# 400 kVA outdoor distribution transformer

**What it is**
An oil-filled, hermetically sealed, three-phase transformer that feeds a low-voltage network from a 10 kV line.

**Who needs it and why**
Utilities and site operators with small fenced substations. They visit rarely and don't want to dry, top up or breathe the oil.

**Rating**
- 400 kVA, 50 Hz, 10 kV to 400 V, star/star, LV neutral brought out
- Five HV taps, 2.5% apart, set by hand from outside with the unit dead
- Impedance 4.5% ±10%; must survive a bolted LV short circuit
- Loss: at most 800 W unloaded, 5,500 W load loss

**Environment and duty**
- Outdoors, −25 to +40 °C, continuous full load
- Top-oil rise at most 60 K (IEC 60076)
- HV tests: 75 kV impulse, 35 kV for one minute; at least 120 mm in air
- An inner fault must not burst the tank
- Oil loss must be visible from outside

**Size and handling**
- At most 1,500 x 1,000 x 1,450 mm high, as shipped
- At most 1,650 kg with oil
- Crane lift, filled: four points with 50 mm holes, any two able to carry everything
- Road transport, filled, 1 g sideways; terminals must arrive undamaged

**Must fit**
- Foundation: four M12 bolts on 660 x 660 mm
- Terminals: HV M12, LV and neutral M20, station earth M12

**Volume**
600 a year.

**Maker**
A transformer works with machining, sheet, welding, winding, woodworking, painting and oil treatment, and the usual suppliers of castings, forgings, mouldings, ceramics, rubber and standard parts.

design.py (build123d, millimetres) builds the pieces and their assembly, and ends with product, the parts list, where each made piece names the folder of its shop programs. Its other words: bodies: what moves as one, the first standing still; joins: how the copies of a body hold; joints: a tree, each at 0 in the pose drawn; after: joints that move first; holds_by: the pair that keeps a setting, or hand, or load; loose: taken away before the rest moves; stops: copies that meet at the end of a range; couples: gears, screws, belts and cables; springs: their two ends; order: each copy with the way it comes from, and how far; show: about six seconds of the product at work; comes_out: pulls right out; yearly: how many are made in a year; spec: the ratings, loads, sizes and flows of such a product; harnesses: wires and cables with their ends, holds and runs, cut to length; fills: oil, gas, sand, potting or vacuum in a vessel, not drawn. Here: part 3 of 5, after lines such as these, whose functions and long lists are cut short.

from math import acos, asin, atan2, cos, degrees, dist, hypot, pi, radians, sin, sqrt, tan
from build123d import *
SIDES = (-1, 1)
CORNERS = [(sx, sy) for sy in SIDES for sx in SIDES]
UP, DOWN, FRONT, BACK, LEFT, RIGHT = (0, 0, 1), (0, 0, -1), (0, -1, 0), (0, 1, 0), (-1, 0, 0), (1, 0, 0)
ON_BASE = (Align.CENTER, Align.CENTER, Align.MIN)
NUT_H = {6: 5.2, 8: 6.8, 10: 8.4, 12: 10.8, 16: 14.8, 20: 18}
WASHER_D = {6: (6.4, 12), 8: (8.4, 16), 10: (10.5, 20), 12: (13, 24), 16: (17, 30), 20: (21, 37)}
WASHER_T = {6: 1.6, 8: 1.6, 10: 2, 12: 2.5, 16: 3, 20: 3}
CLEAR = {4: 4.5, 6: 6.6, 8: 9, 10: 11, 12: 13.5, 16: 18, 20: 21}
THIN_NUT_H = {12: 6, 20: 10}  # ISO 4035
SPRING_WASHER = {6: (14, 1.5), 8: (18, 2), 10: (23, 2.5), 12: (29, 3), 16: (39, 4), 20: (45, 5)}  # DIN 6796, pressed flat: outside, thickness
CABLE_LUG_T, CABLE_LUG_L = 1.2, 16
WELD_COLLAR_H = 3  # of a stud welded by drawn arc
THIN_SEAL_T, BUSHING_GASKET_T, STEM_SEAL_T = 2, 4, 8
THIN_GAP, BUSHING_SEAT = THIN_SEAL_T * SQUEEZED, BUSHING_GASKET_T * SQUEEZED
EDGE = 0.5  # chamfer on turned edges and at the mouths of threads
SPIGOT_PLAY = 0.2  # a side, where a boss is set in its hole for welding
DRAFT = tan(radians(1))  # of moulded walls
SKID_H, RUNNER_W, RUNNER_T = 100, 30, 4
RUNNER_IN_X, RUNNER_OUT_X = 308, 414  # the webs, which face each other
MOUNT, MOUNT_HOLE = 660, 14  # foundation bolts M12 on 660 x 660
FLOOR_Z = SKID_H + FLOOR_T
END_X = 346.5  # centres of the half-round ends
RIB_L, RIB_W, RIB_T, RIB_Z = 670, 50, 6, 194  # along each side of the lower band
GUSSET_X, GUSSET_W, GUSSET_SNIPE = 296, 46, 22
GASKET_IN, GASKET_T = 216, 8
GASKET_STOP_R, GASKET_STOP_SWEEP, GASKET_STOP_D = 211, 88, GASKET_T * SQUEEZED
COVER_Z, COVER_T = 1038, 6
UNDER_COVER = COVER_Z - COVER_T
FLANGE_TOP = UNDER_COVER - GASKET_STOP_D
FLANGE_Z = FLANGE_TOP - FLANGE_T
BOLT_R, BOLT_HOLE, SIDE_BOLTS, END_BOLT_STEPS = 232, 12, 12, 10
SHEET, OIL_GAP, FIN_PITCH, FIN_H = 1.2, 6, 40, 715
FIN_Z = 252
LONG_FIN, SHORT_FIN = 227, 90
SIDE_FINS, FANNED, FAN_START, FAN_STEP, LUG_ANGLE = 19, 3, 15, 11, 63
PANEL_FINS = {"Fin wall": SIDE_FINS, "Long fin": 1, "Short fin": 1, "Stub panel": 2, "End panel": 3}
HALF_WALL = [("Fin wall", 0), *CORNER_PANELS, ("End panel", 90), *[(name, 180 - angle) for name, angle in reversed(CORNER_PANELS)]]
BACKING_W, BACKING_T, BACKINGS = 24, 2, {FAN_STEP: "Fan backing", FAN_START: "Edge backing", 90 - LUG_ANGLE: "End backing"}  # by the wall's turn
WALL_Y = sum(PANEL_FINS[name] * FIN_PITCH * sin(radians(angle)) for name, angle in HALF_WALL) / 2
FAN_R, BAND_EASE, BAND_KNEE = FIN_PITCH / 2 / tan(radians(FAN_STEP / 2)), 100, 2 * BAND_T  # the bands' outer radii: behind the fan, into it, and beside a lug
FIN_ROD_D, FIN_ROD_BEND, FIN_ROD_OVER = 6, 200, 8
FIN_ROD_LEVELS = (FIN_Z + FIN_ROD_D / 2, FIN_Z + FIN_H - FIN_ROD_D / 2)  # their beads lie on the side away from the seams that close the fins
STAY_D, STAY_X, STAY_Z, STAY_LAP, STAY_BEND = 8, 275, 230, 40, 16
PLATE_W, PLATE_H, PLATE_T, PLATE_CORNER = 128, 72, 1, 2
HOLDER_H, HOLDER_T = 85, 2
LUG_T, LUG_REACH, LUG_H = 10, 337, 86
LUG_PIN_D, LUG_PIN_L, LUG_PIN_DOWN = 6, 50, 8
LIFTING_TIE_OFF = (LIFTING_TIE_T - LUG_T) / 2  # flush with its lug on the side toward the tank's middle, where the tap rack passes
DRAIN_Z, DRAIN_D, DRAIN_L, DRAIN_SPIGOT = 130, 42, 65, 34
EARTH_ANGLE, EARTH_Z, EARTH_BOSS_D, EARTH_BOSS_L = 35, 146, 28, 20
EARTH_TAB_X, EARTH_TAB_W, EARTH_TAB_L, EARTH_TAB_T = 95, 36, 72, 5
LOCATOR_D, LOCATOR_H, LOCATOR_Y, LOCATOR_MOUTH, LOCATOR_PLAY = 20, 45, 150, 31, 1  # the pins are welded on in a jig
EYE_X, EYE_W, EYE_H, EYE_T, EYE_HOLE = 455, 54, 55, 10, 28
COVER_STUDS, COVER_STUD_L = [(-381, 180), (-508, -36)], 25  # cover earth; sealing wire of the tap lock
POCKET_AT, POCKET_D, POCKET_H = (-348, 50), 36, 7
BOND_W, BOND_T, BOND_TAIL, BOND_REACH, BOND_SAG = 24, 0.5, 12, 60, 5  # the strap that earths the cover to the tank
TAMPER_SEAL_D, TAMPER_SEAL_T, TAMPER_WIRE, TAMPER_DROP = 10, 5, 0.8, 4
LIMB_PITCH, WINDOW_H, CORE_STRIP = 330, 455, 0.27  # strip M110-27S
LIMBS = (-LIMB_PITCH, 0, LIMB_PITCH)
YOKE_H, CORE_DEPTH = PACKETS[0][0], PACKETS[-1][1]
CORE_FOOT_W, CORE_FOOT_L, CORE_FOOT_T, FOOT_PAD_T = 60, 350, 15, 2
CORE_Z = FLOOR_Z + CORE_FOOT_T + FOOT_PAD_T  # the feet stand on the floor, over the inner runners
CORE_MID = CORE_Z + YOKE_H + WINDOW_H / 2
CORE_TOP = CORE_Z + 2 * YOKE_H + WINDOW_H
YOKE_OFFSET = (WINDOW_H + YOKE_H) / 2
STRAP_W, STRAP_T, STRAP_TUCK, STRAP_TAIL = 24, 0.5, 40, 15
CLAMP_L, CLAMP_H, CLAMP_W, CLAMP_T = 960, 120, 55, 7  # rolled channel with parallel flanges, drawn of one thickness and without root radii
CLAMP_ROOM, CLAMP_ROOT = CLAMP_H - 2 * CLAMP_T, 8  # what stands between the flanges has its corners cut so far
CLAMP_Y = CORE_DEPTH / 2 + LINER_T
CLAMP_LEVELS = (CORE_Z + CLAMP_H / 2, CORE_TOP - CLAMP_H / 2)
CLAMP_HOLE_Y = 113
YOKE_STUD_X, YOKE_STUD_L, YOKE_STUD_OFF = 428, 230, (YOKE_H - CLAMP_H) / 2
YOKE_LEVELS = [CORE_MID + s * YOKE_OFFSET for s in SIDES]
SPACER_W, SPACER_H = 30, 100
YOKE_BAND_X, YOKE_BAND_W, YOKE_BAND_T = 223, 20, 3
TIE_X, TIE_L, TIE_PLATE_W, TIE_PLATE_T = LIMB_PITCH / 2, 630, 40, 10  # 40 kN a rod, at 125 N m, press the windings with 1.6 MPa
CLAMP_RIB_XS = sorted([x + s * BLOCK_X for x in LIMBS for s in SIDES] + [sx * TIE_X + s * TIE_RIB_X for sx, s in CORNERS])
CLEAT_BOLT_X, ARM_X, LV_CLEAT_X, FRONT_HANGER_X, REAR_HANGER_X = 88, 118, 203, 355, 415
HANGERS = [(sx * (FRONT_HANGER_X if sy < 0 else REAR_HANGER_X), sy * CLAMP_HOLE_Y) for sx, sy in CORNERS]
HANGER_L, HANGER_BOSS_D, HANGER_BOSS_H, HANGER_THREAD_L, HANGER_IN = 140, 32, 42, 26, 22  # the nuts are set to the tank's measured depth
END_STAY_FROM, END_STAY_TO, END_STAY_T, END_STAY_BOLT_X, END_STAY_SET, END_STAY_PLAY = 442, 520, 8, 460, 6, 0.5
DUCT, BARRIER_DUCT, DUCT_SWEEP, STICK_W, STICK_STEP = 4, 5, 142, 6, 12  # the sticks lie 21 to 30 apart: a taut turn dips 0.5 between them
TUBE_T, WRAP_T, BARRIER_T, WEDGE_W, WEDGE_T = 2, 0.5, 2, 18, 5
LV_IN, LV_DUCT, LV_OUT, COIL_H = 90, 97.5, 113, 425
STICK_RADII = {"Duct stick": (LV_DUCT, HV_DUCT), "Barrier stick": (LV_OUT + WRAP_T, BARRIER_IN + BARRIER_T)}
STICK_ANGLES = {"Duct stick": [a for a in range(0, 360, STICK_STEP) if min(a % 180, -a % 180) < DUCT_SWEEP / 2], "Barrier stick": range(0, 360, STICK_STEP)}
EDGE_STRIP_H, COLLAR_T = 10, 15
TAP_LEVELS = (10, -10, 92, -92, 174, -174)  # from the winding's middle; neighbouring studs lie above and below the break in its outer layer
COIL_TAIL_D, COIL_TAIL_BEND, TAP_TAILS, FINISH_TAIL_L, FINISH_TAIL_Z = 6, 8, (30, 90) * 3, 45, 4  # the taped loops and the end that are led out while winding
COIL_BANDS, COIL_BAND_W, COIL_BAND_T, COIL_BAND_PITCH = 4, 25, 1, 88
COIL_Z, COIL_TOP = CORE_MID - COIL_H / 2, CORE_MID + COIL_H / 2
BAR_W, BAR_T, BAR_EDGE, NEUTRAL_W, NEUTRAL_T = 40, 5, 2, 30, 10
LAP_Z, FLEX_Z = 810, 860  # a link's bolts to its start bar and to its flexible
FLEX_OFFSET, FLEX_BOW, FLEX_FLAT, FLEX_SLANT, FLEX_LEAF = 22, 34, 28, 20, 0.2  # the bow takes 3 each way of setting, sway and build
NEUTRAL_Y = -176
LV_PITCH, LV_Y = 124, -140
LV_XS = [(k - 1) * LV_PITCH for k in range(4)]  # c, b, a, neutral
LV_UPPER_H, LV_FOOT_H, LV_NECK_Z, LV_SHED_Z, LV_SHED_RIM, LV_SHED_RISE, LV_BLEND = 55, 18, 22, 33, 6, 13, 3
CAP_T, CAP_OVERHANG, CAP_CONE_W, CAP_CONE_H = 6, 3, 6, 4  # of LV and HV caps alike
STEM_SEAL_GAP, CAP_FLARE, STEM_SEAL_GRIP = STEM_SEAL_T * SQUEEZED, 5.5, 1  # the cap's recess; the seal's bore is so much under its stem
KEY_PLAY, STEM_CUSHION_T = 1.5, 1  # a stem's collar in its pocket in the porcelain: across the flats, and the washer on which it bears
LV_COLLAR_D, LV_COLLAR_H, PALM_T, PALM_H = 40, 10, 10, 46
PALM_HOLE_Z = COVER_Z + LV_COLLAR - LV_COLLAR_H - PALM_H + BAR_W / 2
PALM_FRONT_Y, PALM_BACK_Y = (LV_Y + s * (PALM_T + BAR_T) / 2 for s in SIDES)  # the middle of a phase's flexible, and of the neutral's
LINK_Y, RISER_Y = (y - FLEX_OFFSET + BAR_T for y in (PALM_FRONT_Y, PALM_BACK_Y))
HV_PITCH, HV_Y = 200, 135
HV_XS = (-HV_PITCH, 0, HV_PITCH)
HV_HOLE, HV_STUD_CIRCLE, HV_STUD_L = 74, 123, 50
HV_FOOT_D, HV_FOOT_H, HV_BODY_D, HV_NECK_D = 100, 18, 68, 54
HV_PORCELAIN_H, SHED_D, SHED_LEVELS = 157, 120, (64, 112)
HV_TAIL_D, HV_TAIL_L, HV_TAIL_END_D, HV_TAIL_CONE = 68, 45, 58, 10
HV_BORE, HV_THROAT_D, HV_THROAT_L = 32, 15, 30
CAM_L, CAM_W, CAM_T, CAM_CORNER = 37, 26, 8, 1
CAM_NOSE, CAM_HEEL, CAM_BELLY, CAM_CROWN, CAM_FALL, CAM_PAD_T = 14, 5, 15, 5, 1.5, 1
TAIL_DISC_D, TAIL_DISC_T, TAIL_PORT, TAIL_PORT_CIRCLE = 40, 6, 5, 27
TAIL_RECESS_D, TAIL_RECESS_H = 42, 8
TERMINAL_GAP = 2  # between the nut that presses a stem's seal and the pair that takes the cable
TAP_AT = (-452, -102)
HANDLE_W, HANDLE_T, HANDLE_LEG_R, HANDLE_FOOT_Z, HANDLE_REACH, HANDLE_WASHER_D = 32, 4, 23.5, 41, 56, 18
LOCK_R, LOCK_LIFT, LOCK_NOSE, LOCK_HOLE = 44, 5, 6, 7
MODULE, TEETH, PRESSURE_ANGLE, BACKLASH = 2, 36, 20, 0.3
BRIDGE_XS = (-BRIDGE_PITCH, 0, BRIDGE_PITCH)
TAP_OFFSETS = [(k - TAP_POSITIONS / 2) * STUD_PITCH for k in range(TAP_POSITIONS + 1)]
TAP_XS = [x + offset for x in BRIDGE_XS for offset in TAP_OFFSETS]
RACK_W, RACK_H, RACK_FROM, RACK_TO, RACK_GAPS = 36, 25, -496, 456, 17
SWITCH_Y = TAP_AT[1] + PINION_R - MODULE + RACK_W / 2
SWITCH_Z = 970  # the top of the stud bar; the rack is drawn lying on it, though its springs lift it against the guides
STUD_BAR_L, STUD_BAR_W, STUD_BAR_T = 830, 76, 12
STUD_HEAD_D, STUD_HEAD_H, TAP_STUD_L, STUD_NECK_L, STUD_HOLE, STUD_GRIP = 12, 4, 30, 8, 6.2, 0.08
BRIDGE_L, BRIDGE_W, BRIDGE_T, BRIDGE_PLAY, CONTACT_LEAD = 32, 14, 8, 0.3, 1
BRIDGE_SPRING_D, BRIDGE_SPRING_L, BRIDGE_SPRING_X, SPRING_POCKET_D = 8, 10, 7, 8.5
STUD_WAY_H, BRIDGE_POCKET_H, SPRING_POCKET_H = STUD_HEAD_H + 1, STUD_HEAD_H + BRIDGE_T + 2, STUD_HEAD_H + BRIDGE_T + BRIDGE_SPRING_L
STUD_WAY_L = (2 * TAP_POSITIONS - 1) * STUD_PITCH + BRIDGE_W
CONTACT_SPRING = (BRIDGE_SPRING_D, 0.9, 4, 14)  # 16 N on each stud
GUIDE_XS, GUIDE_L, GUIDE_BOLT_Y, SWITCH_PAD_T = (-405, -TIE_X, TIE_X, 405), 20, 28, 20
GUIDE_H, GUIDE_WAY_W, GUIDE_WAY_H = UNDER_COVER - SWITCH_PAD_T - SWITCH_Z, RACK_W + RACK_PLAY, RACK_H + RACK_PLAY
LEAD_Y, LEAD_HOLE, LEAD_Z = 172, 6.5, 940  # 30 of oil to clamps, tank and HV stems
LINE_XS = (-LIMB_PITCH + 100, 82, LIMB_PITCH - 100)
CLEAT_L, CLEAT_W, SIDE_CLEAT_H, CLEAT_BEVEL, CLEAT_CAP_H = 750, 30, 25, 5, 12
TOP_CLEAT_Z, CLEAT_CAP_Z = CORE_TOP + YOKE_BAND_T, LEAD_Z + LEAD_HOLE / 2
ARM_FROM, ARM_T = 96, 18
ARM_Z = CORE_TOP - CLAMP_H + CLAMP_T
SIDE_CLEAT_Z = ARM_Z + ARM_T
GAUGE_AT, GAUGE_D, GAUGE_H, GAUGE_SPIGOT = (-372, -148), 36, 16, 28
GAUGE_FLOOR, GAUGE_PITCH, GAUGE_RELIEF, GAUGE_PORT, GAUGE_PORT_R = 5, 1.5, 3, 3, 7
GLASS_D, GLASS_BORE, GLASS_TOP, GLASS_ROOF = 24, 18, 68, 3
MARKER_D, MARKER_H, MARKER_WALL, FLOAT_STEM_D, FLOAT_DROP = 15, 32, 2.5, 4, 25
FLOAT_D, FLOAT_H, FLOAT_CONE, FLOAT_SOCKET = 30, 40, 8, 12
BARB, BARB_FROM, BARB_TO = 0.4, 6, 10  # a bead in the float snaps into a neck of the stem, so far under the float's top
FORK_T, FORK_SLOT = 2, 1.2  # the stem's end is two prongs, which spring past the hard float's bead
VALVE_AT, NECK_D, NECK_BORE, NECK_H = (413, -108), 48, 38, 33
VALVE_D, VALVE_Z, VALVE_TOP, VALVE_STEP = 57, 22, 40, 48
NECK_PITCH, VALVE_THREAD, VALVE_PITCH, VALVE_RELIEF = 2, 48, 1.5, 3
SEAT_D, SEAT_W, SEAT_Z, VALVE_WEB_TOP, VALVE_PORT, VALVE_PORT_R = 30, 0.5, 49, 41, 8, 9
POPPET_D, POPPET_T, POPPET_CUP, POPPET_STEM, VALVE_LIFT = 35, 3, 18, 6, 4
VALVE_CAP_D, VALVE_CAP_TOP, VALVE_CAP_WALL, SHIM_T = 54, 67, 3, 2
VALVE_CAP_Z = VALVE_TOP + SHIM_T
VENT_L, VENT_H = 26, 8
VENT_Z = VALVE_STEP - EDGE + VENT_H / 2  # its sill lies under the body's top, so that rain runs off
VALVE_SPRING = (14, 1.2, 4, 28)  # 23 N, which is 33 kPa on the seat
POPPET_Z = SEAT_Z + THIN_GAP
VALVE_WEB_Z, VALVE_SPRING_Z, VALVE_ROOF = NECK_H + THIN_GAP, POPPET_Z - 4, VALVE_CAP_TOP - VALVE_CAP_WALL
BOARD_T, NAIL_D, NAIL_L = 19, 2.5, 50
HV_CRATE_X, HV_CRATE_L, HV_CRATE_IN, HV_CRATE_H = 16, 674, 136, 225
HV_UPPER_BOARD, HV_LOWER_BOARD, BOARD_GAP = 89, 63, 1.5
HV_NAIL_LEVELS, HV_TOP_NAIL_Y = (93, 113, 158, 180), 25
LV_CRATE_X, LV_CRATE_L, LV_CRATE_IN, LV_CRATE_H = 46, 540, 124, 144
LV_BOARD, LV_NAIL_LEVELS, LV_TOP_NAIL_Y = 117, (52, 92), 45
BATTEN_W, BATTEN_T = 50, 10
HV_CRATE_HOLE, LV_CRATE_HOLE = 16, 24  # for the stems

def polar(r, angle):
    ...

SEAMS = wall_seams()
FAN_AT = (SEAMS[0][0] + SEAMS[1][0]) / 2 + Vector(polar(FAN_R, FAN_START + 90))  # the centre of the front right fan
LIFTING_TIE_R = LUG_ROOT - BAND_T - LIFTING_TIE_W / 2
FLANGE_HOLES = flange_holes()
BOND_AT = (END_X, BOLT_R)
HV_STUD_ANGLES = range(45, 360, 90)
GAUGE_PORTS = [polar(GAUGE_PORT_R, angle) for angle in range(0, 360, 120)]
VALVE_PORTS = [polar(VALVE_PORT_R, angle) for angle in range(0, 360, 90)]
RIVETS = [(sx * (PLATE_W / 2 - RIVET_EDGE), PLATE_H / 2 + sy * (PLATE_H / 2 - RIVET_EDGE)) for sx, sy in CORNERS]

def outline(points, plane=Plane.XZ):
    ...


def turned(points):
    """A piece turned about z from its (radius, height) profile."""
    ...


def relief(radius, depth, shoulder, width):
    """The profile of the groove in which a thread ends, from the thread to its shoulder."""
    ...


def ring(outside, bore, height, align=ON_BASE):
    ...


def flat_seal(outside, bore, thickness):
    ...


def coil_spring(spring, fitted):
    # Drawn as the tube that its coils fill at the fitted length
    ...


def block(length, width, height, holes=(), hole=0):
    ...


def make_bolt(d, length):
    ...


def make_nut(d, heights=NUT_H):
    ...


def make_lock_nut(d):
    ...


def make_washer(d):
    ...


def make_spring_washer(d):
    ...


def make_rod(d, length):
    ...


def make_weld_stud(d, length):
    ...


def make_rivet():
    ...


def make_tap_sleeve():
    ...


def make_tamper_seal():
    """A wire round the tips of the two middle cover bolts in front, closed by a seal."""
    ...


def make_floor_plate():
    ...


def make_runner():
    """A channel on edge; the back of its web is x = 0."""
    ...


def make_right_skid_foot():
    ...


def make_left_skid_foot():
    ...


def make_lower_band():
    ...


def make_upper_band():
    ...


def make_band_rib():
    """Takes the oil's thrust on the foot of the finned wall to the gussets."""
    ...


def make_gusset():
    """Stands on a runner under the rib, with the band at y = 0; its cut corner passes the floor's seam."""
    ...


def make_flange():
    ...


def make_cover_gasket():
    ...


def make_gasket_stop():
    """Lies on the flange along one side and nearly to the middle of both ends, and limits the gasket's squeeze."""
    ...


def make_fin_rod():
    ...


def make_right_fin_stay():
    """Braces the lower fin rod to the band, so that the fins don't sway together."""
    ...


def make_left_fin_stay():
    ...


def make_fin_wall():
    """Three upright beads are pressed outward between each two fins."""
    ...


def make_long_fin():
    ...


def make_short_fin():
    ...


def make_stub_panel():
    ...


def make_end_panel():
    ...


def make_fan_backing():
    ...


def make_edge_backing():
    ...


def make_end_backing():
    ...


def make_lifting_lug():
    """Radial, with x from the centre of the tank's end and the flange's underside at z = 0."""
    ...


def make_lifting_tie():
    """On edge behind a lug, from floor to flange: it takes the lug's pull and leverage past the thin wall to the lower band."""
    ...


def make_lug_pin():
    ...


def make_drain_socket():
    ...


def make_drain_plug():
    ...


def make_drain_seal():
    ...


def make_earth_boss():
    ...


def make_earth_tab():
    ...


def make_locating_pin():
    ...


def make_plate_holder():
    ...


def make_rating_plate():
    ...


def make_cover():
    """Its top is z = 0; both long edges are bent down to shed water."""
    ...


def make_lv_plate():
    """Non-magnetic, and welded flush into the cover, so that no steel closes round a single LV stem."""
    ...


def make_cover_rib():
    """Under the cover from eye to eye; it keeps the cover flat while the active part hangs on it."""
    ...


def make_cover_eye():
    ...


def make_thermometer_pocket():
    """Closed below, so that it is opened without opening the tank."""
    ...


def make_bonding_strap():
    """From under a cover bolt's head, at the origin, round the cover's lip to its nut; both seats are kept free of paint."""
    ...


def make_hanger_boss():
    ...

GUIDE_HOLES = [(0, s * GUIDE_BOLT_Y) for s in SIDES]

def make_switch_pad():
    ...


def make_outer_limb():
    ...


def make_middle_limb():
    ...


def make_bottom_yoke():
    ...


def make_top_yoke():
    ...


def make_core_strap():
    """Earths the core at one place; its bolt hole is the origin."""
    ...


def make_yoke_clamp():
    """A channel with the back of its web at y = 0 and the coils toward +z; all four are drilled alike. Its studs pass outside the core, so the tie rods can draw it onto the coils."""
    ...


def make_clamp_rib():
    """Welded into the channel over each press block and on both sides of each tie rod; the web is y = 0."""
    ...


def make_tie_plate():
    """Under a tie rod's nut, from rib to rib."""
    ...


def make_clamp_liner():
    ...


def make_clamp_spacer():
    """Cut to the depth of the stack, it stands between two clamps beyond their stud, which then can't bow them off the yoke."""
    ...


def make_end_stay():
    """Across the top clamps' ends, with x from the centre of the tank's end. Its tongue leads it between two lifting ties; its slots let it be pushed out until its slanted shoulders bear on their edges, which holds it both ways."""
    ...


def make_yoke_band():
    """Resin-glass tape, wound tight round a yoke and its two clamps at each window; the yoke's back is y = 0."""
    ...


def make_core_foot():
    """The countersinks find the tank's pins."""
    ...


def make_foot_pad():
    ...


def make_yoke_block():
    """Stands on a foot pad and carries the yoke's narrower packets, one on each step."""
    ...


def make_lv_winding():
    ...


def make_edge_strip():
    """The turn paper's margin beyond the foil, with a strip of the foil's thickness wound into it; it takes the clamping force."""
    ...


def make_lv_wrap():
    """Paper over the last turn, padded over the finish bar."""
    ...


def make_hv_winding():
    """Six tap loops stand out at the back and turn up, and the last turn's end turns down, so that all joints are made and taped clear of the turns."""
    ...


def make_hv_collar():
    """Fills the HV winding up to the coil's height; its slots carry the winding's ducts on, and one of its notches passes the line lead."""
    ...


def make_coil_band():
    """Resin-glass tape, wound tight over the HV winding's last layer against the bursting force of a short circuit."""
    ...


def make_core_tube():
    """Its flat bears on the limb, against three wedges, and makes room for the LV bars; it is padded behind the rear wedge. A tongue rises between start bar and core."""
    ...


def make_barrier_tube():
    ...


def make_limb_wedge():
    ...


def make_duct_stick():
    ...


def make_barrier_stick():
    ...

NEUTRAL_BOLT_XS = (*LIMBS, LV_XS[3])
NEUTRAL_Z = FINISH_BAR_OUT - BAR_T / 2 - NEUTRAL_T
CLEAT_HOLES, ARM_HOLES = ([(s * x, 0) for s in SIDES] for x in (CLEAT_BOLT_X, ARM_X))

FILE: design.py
# ---------------------------------------------------------------- tap switch

def make_rack():
    """It slides under oil along the stud bar, astride the studs' heads, and carries a sprung bridge for each phase."""
    pitch_line, slope = MODULE - RACK_W / 2, tan(radians(PRESSURE_ANGLE))
    mouth, floor = pi * MODULE / 4 + MODULE * slope, pi * MODULE / 4 - 1.25 * MODULE * slope
    with BuildPart() as piece:
        with BuildSketch():
            with Locations(((RACK_FROM + RACK_TO) / 2, 0)):
                Rectangle(RACK_TO - RACK_FROM, RACK_W)
            with Locations((TAP_AT[0], pitch_line)), GridLocations(pi * MODULE, 0, RACK_GAPS, 1):
                Polygon((-mouth, -MODULE), (mouth, -MODULE), (floor, 1.25 * MODULE), (-floor, 1.25 * MODULE), align=None, mode=Mode.SUBTRACT)
        extrude(amount=RACK_H)
        with BuildSketch(), Locations(*[(x, 0) for x in BRIDGE_XS]):
            SlotOverall(STUD_WAY_L, BRIDGE_W)
        extrude(amount=STUD_WAY_H, mode=Mode.SUBTRACT)
        with BuildSketch(), Locations(*[(x, 0) for x in BRIDGE_XS]):
            SlotOverall(BRIDGE_L, BRIDGE_W)
        extrude(amount=BRIDGE_POCKET_H, mode=Mode.SUBTRACT)
        with Locations(*[(x + s * BRIDGE_SPRING_X, 0) for x in BRIDGE_XS for s in SIDES]):
            Cylinder(SPRING_POCKET_D / 2, SPRING_POCKET_H, align=ON_BASE, mode=Mode.SUBTRACT)
    return piece.part


def make_contact_bridge():
    with BuildPart() as piece:
        with BuildSketch():
            SlotOverall(BRIDGE_L - BRIDGE_PLAY, BRIDGE_W - BRIDGE_PLAY)
        extrude(amount=BRIDGE_T)
        chamfer(piece.edges().group_by(Axis.Z)[0], CONTACT_LEAD)
    return piece.part


def make_contact_spring():
    return coil_spring(CONTACT_SPRING, BRIDGE_SPRING_L)


def make_stud_bar():
    with BuildPart() as piece:
        add(block(STUD_BAR_L, STUD_BAR_W, STUD_BAR_T, [(x, 0) for x in TAP_XS], STUD_HOLE))
        with Locations(*[(x, 0) for x in GUIDE_XS]), Locations(*GUIDE_HOLES):
            Hole(CLEAR[8] / 2)
    return piece.part


def make_tap_stud():
    """Its neck is knurled and pressed into the stud bar, so that the nuts don't turn it."""
    r, neck = STUD_HEAD_D / 2, (STUD_HOLE + STUD_GRIP) / 2
    return turned([(0, -TAP_STUD_L), (2.4, -TAP_STUD_L), (3, 0.6 - TAP_STUD_L), (3, -STUD_NECK_L - EDGE), (neck, -STUD_NECK_L), (neck, 0), (r, 0),
                   (r, STUD_HEAD_H - CONTACT_LEAD), (r - CONTACT_LEAD, STUD_HEAD_H), (0, STUD_HEAD_H)])


def make_rack_guide():
    with BuildPart() as piece:
        add(block(GUIDE_L, STUD_BAR_W, GUIDE_H, GUIDE_HOLES, CLEAR[8]))
        Box(GUIDE_L, GUIDE_WAY_W, GUIDE_WAY_H, align=ON_BASE, mode=Mode.SUBTRACT)
    return piece.part


# ---------------------------------------------------------------- oil gauge and relief valve; z = 0 is the top of the cover

def make_gauge_socket():
    r, spigot, major, bore = GAUGE_D / 2, GAUGE_SPIGOT / 2 - SPIGOT_PLAY, GLASS_D / 2, FLOAT_STEM_D / 2
    with BuildPart() as piece:
        revolve(outline([(bore, -COVER_T), (spigot, -COVER_T), (spigot, 0), (r, 0), (r, GAUGE_H - 1), (r - 1, GAUGE_H), (major + EDGE, GAUGE_H), (major, GAUGE_H - EDGE),
                         *relief(major, 0.3, GAUGE_FLOOR, GAUGE_RELIEF), (bore, GAUGE_FLOOR)]), Axis.Z)
        with Locations(*GAUGE_PORTS):  # oil and gas pass into the glass
            Hole(GAUGE_PORT / 2)
    return piece.part


def make_gauge_glass():
    r, bore, foot, roof = GLASS_D / 2, GLASS_BORE / 2, GAUGE_FLOOR + THIN_GAP, GLASS_TOP - GLASS_ROOF
    with BuildPart() as piece:
        with BuildSketch(Plane.XZ) as profile:
            Polygon((bore, foot), (r, foot), (r, GAUGE_H), (r - DRAFT * (GLASS_TOP - GAUGE_H), GLASS_TOP), (0, GLASS_TOP), (0, roof), (bore - DRAFT * (roof - foot), roof), align=None)
            inner, outer = [level.sort_by(Axis.X)[-1] for level in profile.vertices().group_by(Axis.Y)[-2:]]
            fillet(outer, 3)
            fillet(profile.vertices().sort_by_distance(inner)[0], 1)
        revolve(axis=Axis.Z)
    return piece.part


def make_gauge_seal():
    return flat_seal(GLASS_D - 0.5, GLASS_BORE - 0.5, THIN_SEAL_T)


def float_neck(radius):
    """The profile of the stem's neck and of the float's bead, from below."""
    low, high = -COVER_T - BARB_TO, -COVER_T - BARB_FROM
    return [(radius, low), (radius - BARB, low + BARB * DRAFT), (radius - BARB, high - 2 * BARB), (radius, high)]


def make_gauge_marker():
    """A cup on the float's stem, moulded lying down, so that its ends are slightly coned."""
    r, stem, end, z = MARKER_D / 2, FLOAT_STEM_D / 2 - 0.15, -COVER_T - FLOAT_SOCKET, GAUGE_FLOOR + FLOAT_DROP
    top, mouth, floor = z + MARKER_H, r - MARKER_WALL, z + MARKER_WALL
    with BuildPart() as piece:
        revolve(outline([(0, end), (stem, end + stem * DRAFT), *float_neck(stem), (stem, z), (r, z + r * DRAFT), (r, top - r * DRAFT), (mouth, top),
                         (mouth - DRAFT * (top - floor), floor), (0, floor)]), Axis.Z)
        with BuildSketch(Plane.XY.offset(end)):
            Circle(FLOAT_STEM_D)
            Rectangle(FLOAT_STEM_D, FORK_T, mode=Mode.SUBTRACT)
            Rectangle(FORK_SLOT, FLOAT_STEM_D)
        extrude(amount=FLOAT_SOCKET, mode=Mode.SUBTRACT)
    return piece.part


def make_float():
    """Its coned top leaves the socket's oil holes open."""
    stem, top, r = FLOAT_STEM_D / 2 - 0.1, -COVER_T, FLOAT_D / 2
    foot = r - DRAFT * FLOAT_H
    return turned([(0, top - FLOAT_H), (foot - 3, top - FLOAT_H), (foot, top - FLOAT_H + 3), (r, top - FLOAT_CONE), (5, top), (stem, top),
                   *float_neck(stem)[::-1], (stem, top - FLOAT_SOCKET), (0, top - FLOAT_SOCKET)])


def make_filler_neck():
    r, bore = NECK_D / 2, NECK_BORE / 2
    return turned([(bore, 0), (r, 0), (r, NECK_H - 1.3), (r - 1.3, NECK_H), (bore, NECK_H)])


def make_neck_seal():
    return flat_seal(NECK_D - 0.5, NECK_BORE, THIN_SEAL_T)


def make_valve_body():
    """It screws onto the filler neck; its web guides the poppet, and its seat stands highest, so that no water lies on it."""
    r, neck, spigot, guide, throat, seat = VALVE_D / 2, NECK_D / 2, VALVE_THREAD / 2, POPPET_STEM / 2, (SEAT_D - SEAT_W) / 2, (SEAT_D + SEAT_W) / 2
    with BuildPart() as piece:
        revolve(outline([(guide, VALVE_WEB_Z), *relief(neck, 0.3, VALVE_WEB_Z, -VALVE_RELIEF)[::-1], (neck, VALVE_Z + EDGE), (neck + EDGE, VALVE_Z),
                         (r - 1, VALVE_Z), (r, VALVE_Z + 1), (r, VALVE_TOP - 1), (r - 1, VALVE_TOP), *relief(spigot, -1.2, VALVE_TOP, VALVE_RELIEF)[::-1],
                         (spigot, VALVE_STEP - 1), (spigot - 1, VALVE_STEP), (seat + 1, VALVE_STEP), (seat, SEAT_Z), (throat, SEAT_Z),
                         (throat, VALVE_WEB_TOP), (guide, VALVE_WEB_TOP)]), Axis.Z)
        with Locations(*VALVE_PORTS):
            Hole(VALVE_PORT / 2)
    return piece.part


def make_valve_poppet():
    """The spring stands in its cup, whose rim meets the cap at full lift."""
    r, cup, pocket, stem = POPPET_D / 2, POPPET_CUP / 2, VALVE_SPRING[0] / 2 + 0.5, POPPET_STEM / 2 - 0.05
    end, foot, top = VALVE_WEB_Z - VALVE_LIFT - 1, VALVE_SPRING_Z - POPPET_T, VALVE_ROOF - VALVE_LIFT
    return turned([(0, end), (stem - EDGE, end), (stem, end + EDGE), (stem, foot), (cup - EDGE, foot), (cup, foot + EDGE), (cup, POPPET_Z), (r, POPPET_Z),
                   (r, POPPET_Z + POPPET_T), (cup, POPPET_Z + POPPET_T), (cup, top), (pocket, top), (pocket, VALVE_SPRING_Z), (0, VALVE_SPRING_Z)])


def make_valve_seal():
    return flat_seal(POPPET_D, POPPET_CUP, THIN_SEAL_T)


def make_valve_spring():
    return coil_spring(VALVE_SPRING, VALVE_ROOF - VALVE_SPRING_Z)


def make_valve_shim():
    """Under the cap; its thickness sets the opening pressure."""
    return ring(VALVE_CAP_D, VALVE_THREAD + 0.4, SHIM_T)


def valve_vent():
    """The window at the back of the cap"""
    with BuildPart() as window:
        with BuildSketch(Plane.XZ.offset(-VALVE_CAP_D / 2)), Locations((0, VENT_Z)):
            SlotOverall(VENT_L, VENT_H)
        extrude(amount=VALVE_CAP_D / 4, taper=3)
    return window.part


def valve_cap_shell():
    r, bore = VALVE_CAP_D / 2, VALVE_THREAD / 2
    with BuildPart() as piece:
        with BuildSketch(Plane.XZ) as profile:
            Polygon((bore, VALVE_CAP_Z), (r - EDGE - DRAFT * (VALVE_STEP - VALVE_CAP_Z), VALVE_CAP_Z), (r - EDGE, VALVE_STEP - 3 * EDGE), (r, VALVE_STEP),
                    (r - DRAFT * (VALVE_CAP_TOP - VALVE_STEP), VALVE_CAP_TOP), (0, VALVE_CAP_TOP), (0, VALVE_ROOF),
                    (bore - DRAFT * (VALVE_ROOF - VALVE_STEP), VALVE_ROOF), (bore, VALVE_STEP), align=None)
            inner, outer = [level.sort_by(Axis.X)[-1] for level in profile.vertices().group_by(Axis.Y)[-2:]]
            fillet(outer, 2.5)
            fillet(profile.vertices().sort_by_distance(inner)[0], 1)
        revolve(axis=Axis.Z)
    return piece.part


def make_valve_cap():
    with BuildPart() as piece:
        add(valve_cap_shell())
        add(valve_vent(), mode=Mode.SUBTRACT)
    return piece.part


# ---------------------------------------------------------------- crates

def make_hv_crate_end():
    return block(BOARD_T, HV_CRATE_IN, HV_CRATE_H - BOARD_T)


def make_hv_crate_top():
    return block(HV_CRATE_L, HV_CRATE_IN, BOARD_T, [(x - HV_CRATE_X, 0) for x in HV_XS], HV_CRATE_HOLE)


def make_hv_crate_upper_side():
    return block(HV_CRATE_L, BOARD_T, HV_UPPER_BOARD)


def make_hv_crate_lower_side():
    return block(HV_CRATE_L, BOARD_T, HV_LOWER_BOARD)


def make_lv_crate_end():
    return block(BOARD_T, LV_CRATE_IN, LV_CRATE_H - BOARD_T)


def make_lv_crate_top():
    return block(LV_CRATE_L, LV_CRATE_IN, BOARD_T, [(x - LV_CRATE_X, 0) for x in LV_XS], LV_CRATE_HOLE)


def make_lv_crate_batten():
    return block(LV_CRATE_L, BATTEN_W, BATTEN_T)


def make_lv_crate_side():
    return block(LV_CRATE_L, BOARD_T, LV_BOARD)


# ---------------------------------------------------------------- places

HALF_TURNS = (Rot(0, 0, 0), Rot(0, 0, 180))


def facing(point, way):
    """A place whose z points that way."""
    return Plane(point, z_dir=way).location


def raised(places, height):
    """The same places, further along their own z."""
    return [place * Pos(0, 0, height) for place in places]


def round_wall(name):
    """The places of a kind of panel or backing strip, once round the tank from the front to the right."""
    half = []
    for (panel, angle), (seam, turn) in zip(HALF_WALL, SEAMS):
        edge = Pos(seam.X, seam.Y, FIN_Z + FIN_H / 2) * Rot(0, 0, angle + 180)
        half += [(panel, edge * Pos(PANEL_FINS[panel] * FIN_PITCH / 2, 0, 0)), (BACKINGS[turn], edge * Rot(0, 0, turn / 2))]
    return [turn * place for turn in HALF_TURNS for kind, place in half if kind == name]


def crate_nails(crate, length, inside, height, levels, top_y, batten=0):
    """Through the front boards, the back boards and the top into the end boards, and through the middle of each side into the top."""
    ends = [s * (length - BOARD_T) / 2 for s in SIDES]
    return ([crate * facing((x, s * (inside / 2 + BOARD_T), z), (0, s, 0)) for s in SIDES for x in ends for z in levels]
            + [crate * Pos(x, s * top_y, height + batten * (s > 0)) for x in ends for s in SIDES]
            + [crate * facing((0, s * (inside / 2 + BOARD_T), height - BOARD_T / 2), (0, s, 0)) for s in SIDES])


def terminal(d, seal_nut_top):
    """The heights of the two nuts, the two washers and the conical washer that take a cable's lug."""
    nut = seal_nut_top + TERMINAL_GAP
    washer = nut + THIN_NUT_H[d]
    cone = washer + 2 * WASHER_T[d]
    return (nut, cone + SPRING_WASHER[d][1]), (washer, washer + WASHER_T[d]), cone

def stick_places(name, duct):
    return [coil * Rot(0, 0, angle) * Pos(r + duct / 2, 0, 0) for coil in COILS for r in STICK_RADII[name] for angle in STICK_ANGLES[name]]


LUGS = [Pos(sx * END_X, 0, FLANGE_Z) * Rot(0, 0, sy * (90 - sx * LUG_ANGLE)) for sx, sy in CORNERS]
RUNNERS = [turn * place for turn in HALF_TURNS for place in (Pos(RUNNER_IN_X, 0, 0) * Rot(0, 0, 180), Pos(RUNNER_OUT_X, 0, 0))]
GUSSETS = [Pos(sx * GUSSET_X, 0, SKID_H) * turn * Pos(0, WALL_Y, 0) for turn in reversed(HALF_TURNS) for sx in SIDES]
LIFTING_TIES = [lug * Pos(LIFTING_TIE_R, sx * sy * LIFTING_TIE_OFF, FLOOR_Z - FLANGE_Z) for lug, (sx, sy) in zip(LUGS, CORNERS)]
LEFT_STAYS, RIGHT_STAYS = ([turn * Pos(s * STAY_X, -WALL_Y - STAY_D / 2, STAY_Z) for turn in HALF_TURNS] for s in SIDES)
DRAIN = facing((0, -WALL_Y, DRAIN_Z), FRONT)
EARTH_WAY = (*polar(1, -90 - EARTH_ANGLE), 0)
EARTH = facing((-FAN_AT.X, FAN_AT.Y, EARTH_Z), EARTH_WAY) * Pos(0, 0, FAN_R)
HOLDER = Pos(0, -WALL_Y - LONG_FIN, FIN_ROD_LEVELS[1] - FIN_ROD_D / 2 - HOLDER_H) * Rot(90, 0, 0)
OVER_COVER = [Pos(*at, COVER_Z + BOND_T * (at == BOND_AT)) for at in FLANGE_HOLES]
UNDER_FLANGE = [facing((*at, FLANGE_Z - BOND_T * (at == BOND_AT)), DOWN) for at in FLANGE_HOLES]

COILS = [Pos(x, 0, COIL_Z) for x in LIMBS]
TAP_SLEEVES = [Pos(x + offset, LEAD_Y, CORE_MID + level + rise) for x in LIMBS for offset, level, rise in zip(TAP_OFFSETS, TAP_LEVELS, TAP_TAILS)]
FLEXIBLES = list(zip(LV_XS, [PALM_FRONT_Y] * 3 + [PALM_BACK_Y]))
# Bottom front, bottom rear, top front, top rear
CLAMPS = [Pos(0, 0, z) * turn * Pos(0, CLAMP_Y, 0) * Rot(0, 180 * k, 0) for k, z in enumerate(CLAMP_LEVELS) for turn in reversed(HALF_TURNS)]
YOKE_BANDS = [Plane((sx * YOKE_BAND_X, 0, z), BACK, way).location for z, way in ((CORE_Z, RIGHT), (CORE_TOP, LEFT)) for sx in SIDES]
YOKE_SEATS = [facing((sx * YOKE_STUD_X, sy * (CLAMP_Y + CLAMP_T), z), (0, sy, 0)) for z in YOKE_LEVELS for sx, sy in CORNERS]
FOOT_SEATS = [Pos(sx * LIMB_PITCH, sy * CLAMP_HOLE_Y, CORE_Z + CLAMP_T) for sx, sy in CORNERS]
TIE_SEATS = [facing((sx * TIE_X, sy * CLAMP_HOLE_Y, CORE_MID + s * (ARM_Z + TIE_PLATE_T - CORE_MID)), (0, 0, s)) for s in SIDES for sx, sy in CORNERS]
HANGER_SEATS = [facing((x, y, z), way) for z, way in ((CORE_TOP, UP), (CORE_TOP - CLAMP_T, DOWN)) for x, y in HANGERS]

HV = [Pos(x, HV_Y, COVER_Z) for x in HV_XS]
HV_STUDS = [place * Rot(0, 0, angle) * Pos(HV_STUD_CIRCLE / 2, 0, 0) for place in HV for angle in HV_STUD_ANGLES]
HV_RING_Z = BUSHING_SEAT + HV_FOOT_H + CAM_PAD_T + CAM_T
HV_CAP_Z = BUSHING_SEAT + HV_PORCELAIN_H + STEM_SEAL_GAP
HV_CUSHION_Z = BUSHING_SEAT + HV_PORCELAIN_H - HV_THROAT_L - STEM_CUSHION_T
TAIL_Z = BUSHING_SEAT - HV_TAIL_L + TAIL_RECESS_H - TAIL_DISC_T
LINE_LUG_Z = TAIL_Z - THIN_NUT_H[12] - CABLE_LUG_T
HV_SEAL_NUT_Z = HV_CAP_Z + CAP_T + SPRING_WASHER[12][1]
HV_TERMINAL_NUTS, HV_WASHERS, HV_CONE_Z = terminal(12, HV_SEAL_NUT_Z + THIN_NUT_H[12])
HV_CONE_LEVELS = (LINE_LUG_Z - SPRING_WASHER[12][1], HV_CAP_Z + CAP_T, HV_CONE_Z)
HV_NUT_LEVELS = (TAIL_Z - THIN_NUT_H[12], HV_CONE_LEVELS[0] - THIN_NUT_H[12], HV_SEAL_NUT_Z, *HV_TERMINAL_NUTS)
LINE_ANGLES = [degrees(atan2(LEAD_Y - HV_Y, lead - stem)) for lead, stem in zip(LINE_XS, HV_XS)]
LINE_LUGS = [place * Pos(0, 0, LINE_LUG_Z) * Rot(0, 0, angle) for place, angle in zip(HV, LINE_ANGLES)]
LV = [Pos(x, LV_Y, COVER_Z) for x in LV_XS]
LV_CAP_Z = BUSHING_SEAT + LV_UPPER_H + STEM_SEAL_GAP
LV_TERMINAL_NUTS, LV_WASHERS, LV_CONE_Z = terminal(20, LV_CAP_Z + CAP_T + NUT_H[20])

TAP, GAUGE, VALVE, POCKET = (Pos(*at, COVER_Z) for at in (TAP_AT, GAUGE_AT, VALVE_AT, POCKET_AT))
LOCK = TAP * Pos(-LOCK_R, 0, HANDLE_FOOT_Z + HANDLE_T)
SWITCH = Pos(0, SWITCH_Y, SWITCH_Z)
UNDER_STUDS = [facing((x, SWITCH_Y, SWITCH_Z - STUD_BAR_T), DOWN) for x in TAP_XS]
UNDER_TAP_LUG = WASHER_T[6] + NUT_H[6] + CABLE_LUG_T
TAP_LUGS = [SWITCH * Pos(x, 0, -STUD_BAR_T - UNDER_TAP_LUG) * Rot(0, 0, 90) for x in TAP_XS]
UNDER_GUIDES = [facing((x, SWITCH_Y + y, SWITCH_Z - STUD_BAR_T), DOWN) for x in GUIDE_XS for _, y in GUIDE_HOLES]

HV_CRATE, LV_CRATE = Pos(HV_CRATE_X, HV_Y, COVER_Z), Pos(LV_CRATE_X, LV_Y, COVER_Z)
# Nuts on the stems hold each crate down on the cover
CRATE_SEATS = {"HV": raised(HV[::2], HV_CRATE_H), "LV": raised(LV, LV_CRATE_H)}
HV_NAILS = crate_nails(HV_CRATE, HV_CRATE_L, HV_CRATE_IN, HV_CRATE_H, HV_NAIL_LEVELS, HV_TOP_NAIL_Y)
LV_NAILS = crate_nails(LV_CRATE, LV_CRATE_L, LV_CRATE_IN, LV_CRATE_H, LV_NAIL_LEVELS, LV_TOP_NAIL_Y, BATTEN_T)

# Through bolts with a washer at each end: thread, length, grip, and the faces under the heads
THROUGH_BOLTS = {
    "Neutral": (10, 35, BAR_T + NEUTRAL_T, [facing((x, NEUTRAL_Y, NEUTRAL_Z), DOWN) for x in NEUTRAL_BOLT_XS]),
    "Lap": (12, 30, 2 * BAR_T, [facing((x, LINK_Y + 1.5 * BAR_T, LAP_Z), BACK) for x in LIMBS]),
    "Flex": (12, 30, 2 * BAR_T, [facing((x, y - FLEX_OFFSET - BAR_T / 2, FLEX_Z), FRONT) for x, y in FLEXIBLES]),
    "Palm": (12, 35, BAR_T + PALM_T, [facing((x, min(y - BAR_T / 2, LV_Y - PALM_T / 2), PALM_HOLE_Z), FRONT) for x, y in FLEXIBLES]),
    "LV cleat": (8, 140, CLAMP_H, [Pos(s * LV_CLEAT_X, -CLAMP_HOLE_Y, CORE_TOP) for s in SIDES]),
    "Stay": (12, 35, END_STAY_T + CLAMP_T, [Pos(sx * END_STAY_BOLT_X, sy * CLAMP_HOLE_Y, CORE_TOP + END_STAY_T) for sx, sy in CORNERS]),
    "Arm": (10, 45, ARM_T + CLAMP_T, [Pos(x, CLAMP_HOLE_Y, SIDE_CLEAT_Z) for x, _ in ARM_HOLES]),
    "Side cleat": (10, 60, SIDE_CLEAT_H + ARM_T, [Pos(x, LEAD_Y, SIDE_CLEAT_Z + SIDE_CLEAT_H) for x, _ in ARM_HOLES]),
    "Top cleat": (10, 80, CLEAT_CAP_Z + CLEAT_CAP_H - CORE_TOP + CLAMP_T, [facing((x, CLAMP_HOLE_Y, CORE_TOP - CLAMP_T), DOWN) for x, _ in CLEAT_HOLES]),
    "Strap": (10, 25, STRAP_T + CLAMP_T, [Pos(CLEAT_BOLT_X, -CLAMP_HOLE_Y, CORE_TOP + STRAP_T)]),
}
BAR_JOINTS = ("Neutral", "Lap", "Flex", "Palm", "Strap")


def joint_washer(joint):
    """Outside and thickness of its washers; the joints that carry current have conical ones."""
    d = THROUGH_BOLTS[joint][0]
    return SPRING_WASHER[d] if joint in BAR_JOINTS else (WASHER_D[d][1], WASHER_T[d])


def bolts_of(joint):
    d, length, _, faces = THROUGH_BOLTS[joint]
    return at_each(faces, make_bolt(d, length), [joint_washer(joint)[1]])


def washers_of(joint):
    (d, _, grip, faces), (outside, thickness) = THROUGH_BOLTS[joint], joint_washer(joint)
    return at_each(faces, ring(outside, WASHER_D[d][0], thickness), [0, -grip - thickness])


def nuts_of(joint):
    """Lock nuts, where there are no conical washers."""
    d, _, grip, faces = THROUGH_BOLTS[joint]
    return at_each([face * Rot(180, 0, 0) for face in faces], make_nut(d) if joint in BAR_JOINTS else make_lock_nut(d), [grip + joint_washer(joint)[1]])


def at_each(places, piece, levels=(0,)):
    """Copies of a piece at all the places, level after level."""
    return [place * piece for level in levels for place in raised(places, level)]


if __name__ == "__main__":
    assembly = Compound(children=[
        Pos(0, 0, SKID_H) * make_floor_plate(),  # Floor plate-1
        *at_each(RUNNERS, make_runner()),  # Runner
        *at_each([turn * Pos(MOUNT / 2, MOUNT / 2, 0) for turn in HALF_TURNS], make_right_skid_foot()),  # Right skid foot
        *at_each([turn * Pos(-MOUNT / 2, MOUNT / 2, 0) for turn in reversed(HALF_TURNS)], make_left_skid_foot()),  # Left skid foot
        *at_each([turn * Pos(LIMB_PITCH, LOCATOR_Y, FLOOR_Z) for turn in HALF_TURNS], make_locating_pin()),  # Locating pin
        Pos(0, 0, FLOOR_Z) * make_lower_band(),  # Lower band-1
        *at_each([Pos(0, s * (WALL_Y + RIB_W / 2), RIB_Z) for s in SIDES], make_band_rib()),  # Band rib
        *at_each(GUSSETS, make_gusset()),  # Gusset
        *at_each(round_wall("Fin wall"), make_fin_wall()),  # Fin wall
        *at_each(round_wall("Long fin"), make_long_fin()),  # Long fin
        *at_each(round_wall("Short fin"), make_short_fin()),  # Short fin
        *at_each(round_wall("Stub panel"), make_stub_panel()),  # Stub panel
        *at_each(round_wall("End panel"), make_end_panel()),  # End panel
        *at_each(round_wall("Fan backing"), make_fan_backing()),  # Fan backing
        *at_each(round_wall("Edge backing"), make_edge_backing()),  # Edge backing
        *at_each(round_wall("End backing"), make_end_backing()),  # End backing
        Pos(0, 0, FIN_Z + FIN_H) * make_upper_band(),  # Upper band-1
        Pos(0, 0, FLANGE_Z) * make_flange(),  # Flange-1
        *at_each(HALF_TURNS, make_gasket_stop(), [FLANGE_TOP + GASKET_STOP_D / 2]),  # Gasket stop
        *at_each(HALF_TURNS, make_fin_rod(), FIN_ROD_LEVELS),  # Fin rod
        *at_each(RIGHT_STAYS, make_right_fin_stay()),  # Right fin stay
        *at_each(LEFT_STAYS, make_left_fin_stay()),  # Left fin stay
        *at_each(LUGS, make_lifting_lug()),  # Lifting lug
        *at_each(LIFTING_TIES, make_lifting_tie()),  # Lifting tie
        *at_each([lug * facing((LUG_REACH + LUG_PIN_D / 2, 0, -LUG_PIN_DOWN), BACK) for lug in LUGS], make_lug_pin()),  # Lug pin
        DRAIN * make_drain_socket(),  # Drain socket-1
        DRAIN * Pos(0, 0, DRAIN_L - THIN_GAP / 2) * make_drain_seal(),  # Drain seal-1
        DRAIN * Pos(0, 0, DRAIN_L) * make_drain_plug(),  # Drain plug-1
        EARTH * make_earth_boss(),  # Earth boss-1
        *at_each([EARTH], make_washer(12), [EARTH_BOSS_L, EARTH_BOSS_L + WASHER_T[12]]),  # Earth washer
        EARTH * Pos(0, 0, EARTH_BOSS_L + 2 * WASHER_T[12]) * make_bolt(12, 20),  # Earth bolt-1
        Pos(EARTH_TAB_X, -WALL_Y, FLOOR_Z) * make_earth_tab(),  # Earth tab-1
        HOLDER * make_plate_holder(),  # Plate holder-1
        HOLDER * Pos(0, 0, HOLDER_T) * make_rating_plate(),  # Rating plate-1
        *at_each([HOLDER * Pos(x, y, HOLDER_T + PLATE_T) for x, y in RIVETS], make_rivet()),  # Rivet

        Pos(0, 0, FLANGE_TOP - (GASKET_T - GASKET_STOP_D) / 2) * make_cover_gasket(),  # Cover gasket-1
        Pos(0, 0, COVER_Z) * make_cover(),  # Cover-1
        Pos(0, 0, COVER_Z) * make_lv_plate(),  # LV plate-1
        Pos(0, 0, UNDER_COVER) * make_cover_rib(),  # Cover rib-1
        Pos(*BOND_AT, COVER_Z) * make_bonding_strap(),  # Bonding strap-1
        *at_each(OVER_COVER + UNDER_FLANGE, make_washer(10)),  # Cover washer
        *at_each(OVER_COVER, make_bolt(10, 40), [WASHER_T[10]]),  # Cover bolt
        *at_each(UNDER_FLANGE, make_nut(10), [WASHER_T[10]]),  # Cover nut
        Pos(0, -BOLT_R, FLANGE_Z - WASHER_T[10] - NUT_H[10] - TAMPER_DROP) * make_tamper_seal(),  # Tamper seal-1
        *at_each([Pos(s * EYE_X, 0, COVER_Z) for s in SIDES], make_cover_eye()),  # Cover eye
        *at_each([Pos(x, y, COVER_Z) for x, y in COVER_STUDS], make_weld_stud(8, COVER_STUD_L)),  # Cover stud
        *at_each([Pos(x, y, COVER_Z + WELD_COLLAR_H) for x, y in COVER_STUDS], make_nut(8)),  # Cover stud nut
        POCKET * make_thermometer_pocket(),  # Thermometer pocket-1
        POCKET * Pos(0, 0, POCKET_H) * make_washer(12),  # Pocket washer-1
        POCKET * Pos(0, 0, POCKET_H + WASHER_T[12]) * make_bolt(12, 16),  # Pocket bolt-1
        *at_each([facing((x, y, UNDER_COVER), DOWN) for x, y in HANGERS], make_hanger_boss()),  # Hanger boss
        *at_each([SWITCH * Pos(x, 0, GUIDE_H) for x in GUIDE_XS], make_switch_pad()),  # Switch pad

        *at_each([Pos(s * LIMB_PITCH, 0, FLOOR_Z) for s in SIDES], make_core_foot()),  # Core foot
        *at_each([Pos(s * LIMB_PITCH, 0, CORE_Z - FOOT_PAD_T) for s in SIDES], make_foot_pad()),  # Foot pad
        *at_each([Pos(s * LIMB_PITCH, 0, CORE_Z) * turn for s in SIDES for turn in HALF_TURNS], make_yoke_block()),  # Yoke block
        Pos(0, 0, CORE_MID - YOKE_OFFSET) * make_bottom_yoke(),  # Bottom yoke-1
        *at_each([turn * Pos(LIMB_PITCH, 0, CORE_MID) for turn in reversed(HALF_TURNS)], make_outer_limb()),  # Outer limb
        Pos(0, 0, CORE_MID) * make_middle_limb(),  # Middle limb-1
        Pos(0, 0, CORE_MID + YOKE_OFFSET) * make_top_yoke(),  # Top yoke-1
        *at_each([clamp * Rot(90, 0, 0) for clamp in CLAMPS], make_clamp_liner()),  # Clamp liner
        *at_each(CLAMPS, make_yoke_clamp()),  # Yoke clamp
        *at_each([clamp * Pos(x, CLAMP_T, 0) for clamp in CLAMPS for x in CLAMP_RIB_XS], make_clamp_rib()),  # Clamp rib
        *at_each([clamp * Pos(s * TIE_X, CLAMP_HOLE_Y - CLAMP_Y, CLAMP_ROOM / 2 - TIE_PLATE_T) for clamp in CLAMPS for s in SIDES], make_tie_plate()),  # Tie plate
        *at_each([Pos(s * END_STAY_BOLT_X, 0, -SPACER_H / 2) for s in SIDES], make_clamp_spacer(), CLAMP_LEVELS),  # Clamp spacer
        *at_each([facing((s * YOKE_STUD_X, -YOKE_STUD_L / 2, z), FRONT) for z in YOKE_LEVELS for s in SIDES], make_rod(16, YOKE_STUD_L)),  # Yoke stud
        *at_each(YOKE_SEATS, make_washer(16)),  # Yoke washer
        *at_each(YOKE_SEATS, make_lock_nut(16), [WASHER_T[16]]),  # Yoke nut
        *at_each(YOKE_BANDS, make_yoke_band()),  # Yoke band
        *at_each(FOOT_SEATS, make_spring_washer(12)),  # Foot washer
        *at_each(FOOT_SEATS, make_bolt(12, 25), [SPRING_WASHER[12][1]]),  # Foot bolt
        *at_each([Pos(sx * TIE_X, sy * CLAMP_HOLE_Y, CORE_MID + TIE_L / 2) for sx, sy in CORNERS], make_rod(16, TIE_L)),  # Tie rod
        *at_each(TIE_SEATS, make_spring_washer(16)),  # Tie washer
        *at_each(TIE_SEATS, make_lock_nut(16), [SPRING_WASHER[16][1]]),  # Tie nut
        *at_each([Pos(x, y, UNDER_COVER - HANGER_BOSS_H + HANGER_IN) for x, y in HANGERS], make_rod(16, HANGER_L)),  # Hanger rod
        *at_each(HANGER_SEATS, make_spring_washer(16)),  # Hanger washer
        *at_each(HANGER_SEATS, make_nut(16), [SPRING_WASHER[16][1]]),  # Hanger nut
        *at_each([turn * Pos(END_X, 0, CORE_TOP) for turn in reversed(HALF_TURNS)], make_end_stay()),  # End stay
        *bolts_of("Stay"),  # Stay bolt
        *washers_of("Stay"),  # Stay washer
        *nuts_of("Stay"),  # Stay nut
        Pos(CLEAT_BOLT_X, -CLAMP_HOLE_Y, CORE_TOP) * make_core_strap(),  # Core strap-1
        *bolts_of("Strap"),  # Strap bolt
        *washers_of("Strap"),  # Strap washer
        *nuts_of("Strap"),  # Strap nut

        *at_each(COILS, make_core_tube()),  # Core tube
        *at_each([coil * Rot(0, 0, angle) * Pos((limb + WEDGE_T) / 2, 0, 0) for coil in COILS for angle, limb in ((0, YOKE_H), (90, CORE_DEPTH), (180, YOKE_H))], make_limb_wedge()),  # Limb wedge
        *at_each(COILS, make_lv_winding(), [EDGE_STRIP_H]),  # LV winding
        *at_each(COILS, make_edge_strip(), [0, COIL_H - EDGE_STRIP_H]),  # Edge strip
        *at_each(COILS, make_lv_wrap()),  # LV wrap
        *at_each(COILS, make_barrier_tube()),  # Barrier tube
        *at_each(COILS, make_hv_winding(), [COLLAR_T]),  # HV winding
        *at_each(TAP_SLEEVES, make_tap_sleeve()),  # Tap sleeve
        *at_each(COILS, make_hv_collar(), [0, COIL_H - COLLAR_T]),  # HV collar
        *at_each(COILS, make_coil_band(), [COIL_H / 2 + (k - (COIL_BANDS - 1) / 2) * COIL_BAND_PITCH for k in range(COIL_BANDS)]),  # Coil band
        *at_each(stick_places("Duct stick", DUCT), make_duct_stick()),  # Duct stick
        *at_each(stick_places("Barrier stick", BARRIER_DUCT), make_barrier_stick()),  # Barrier stick
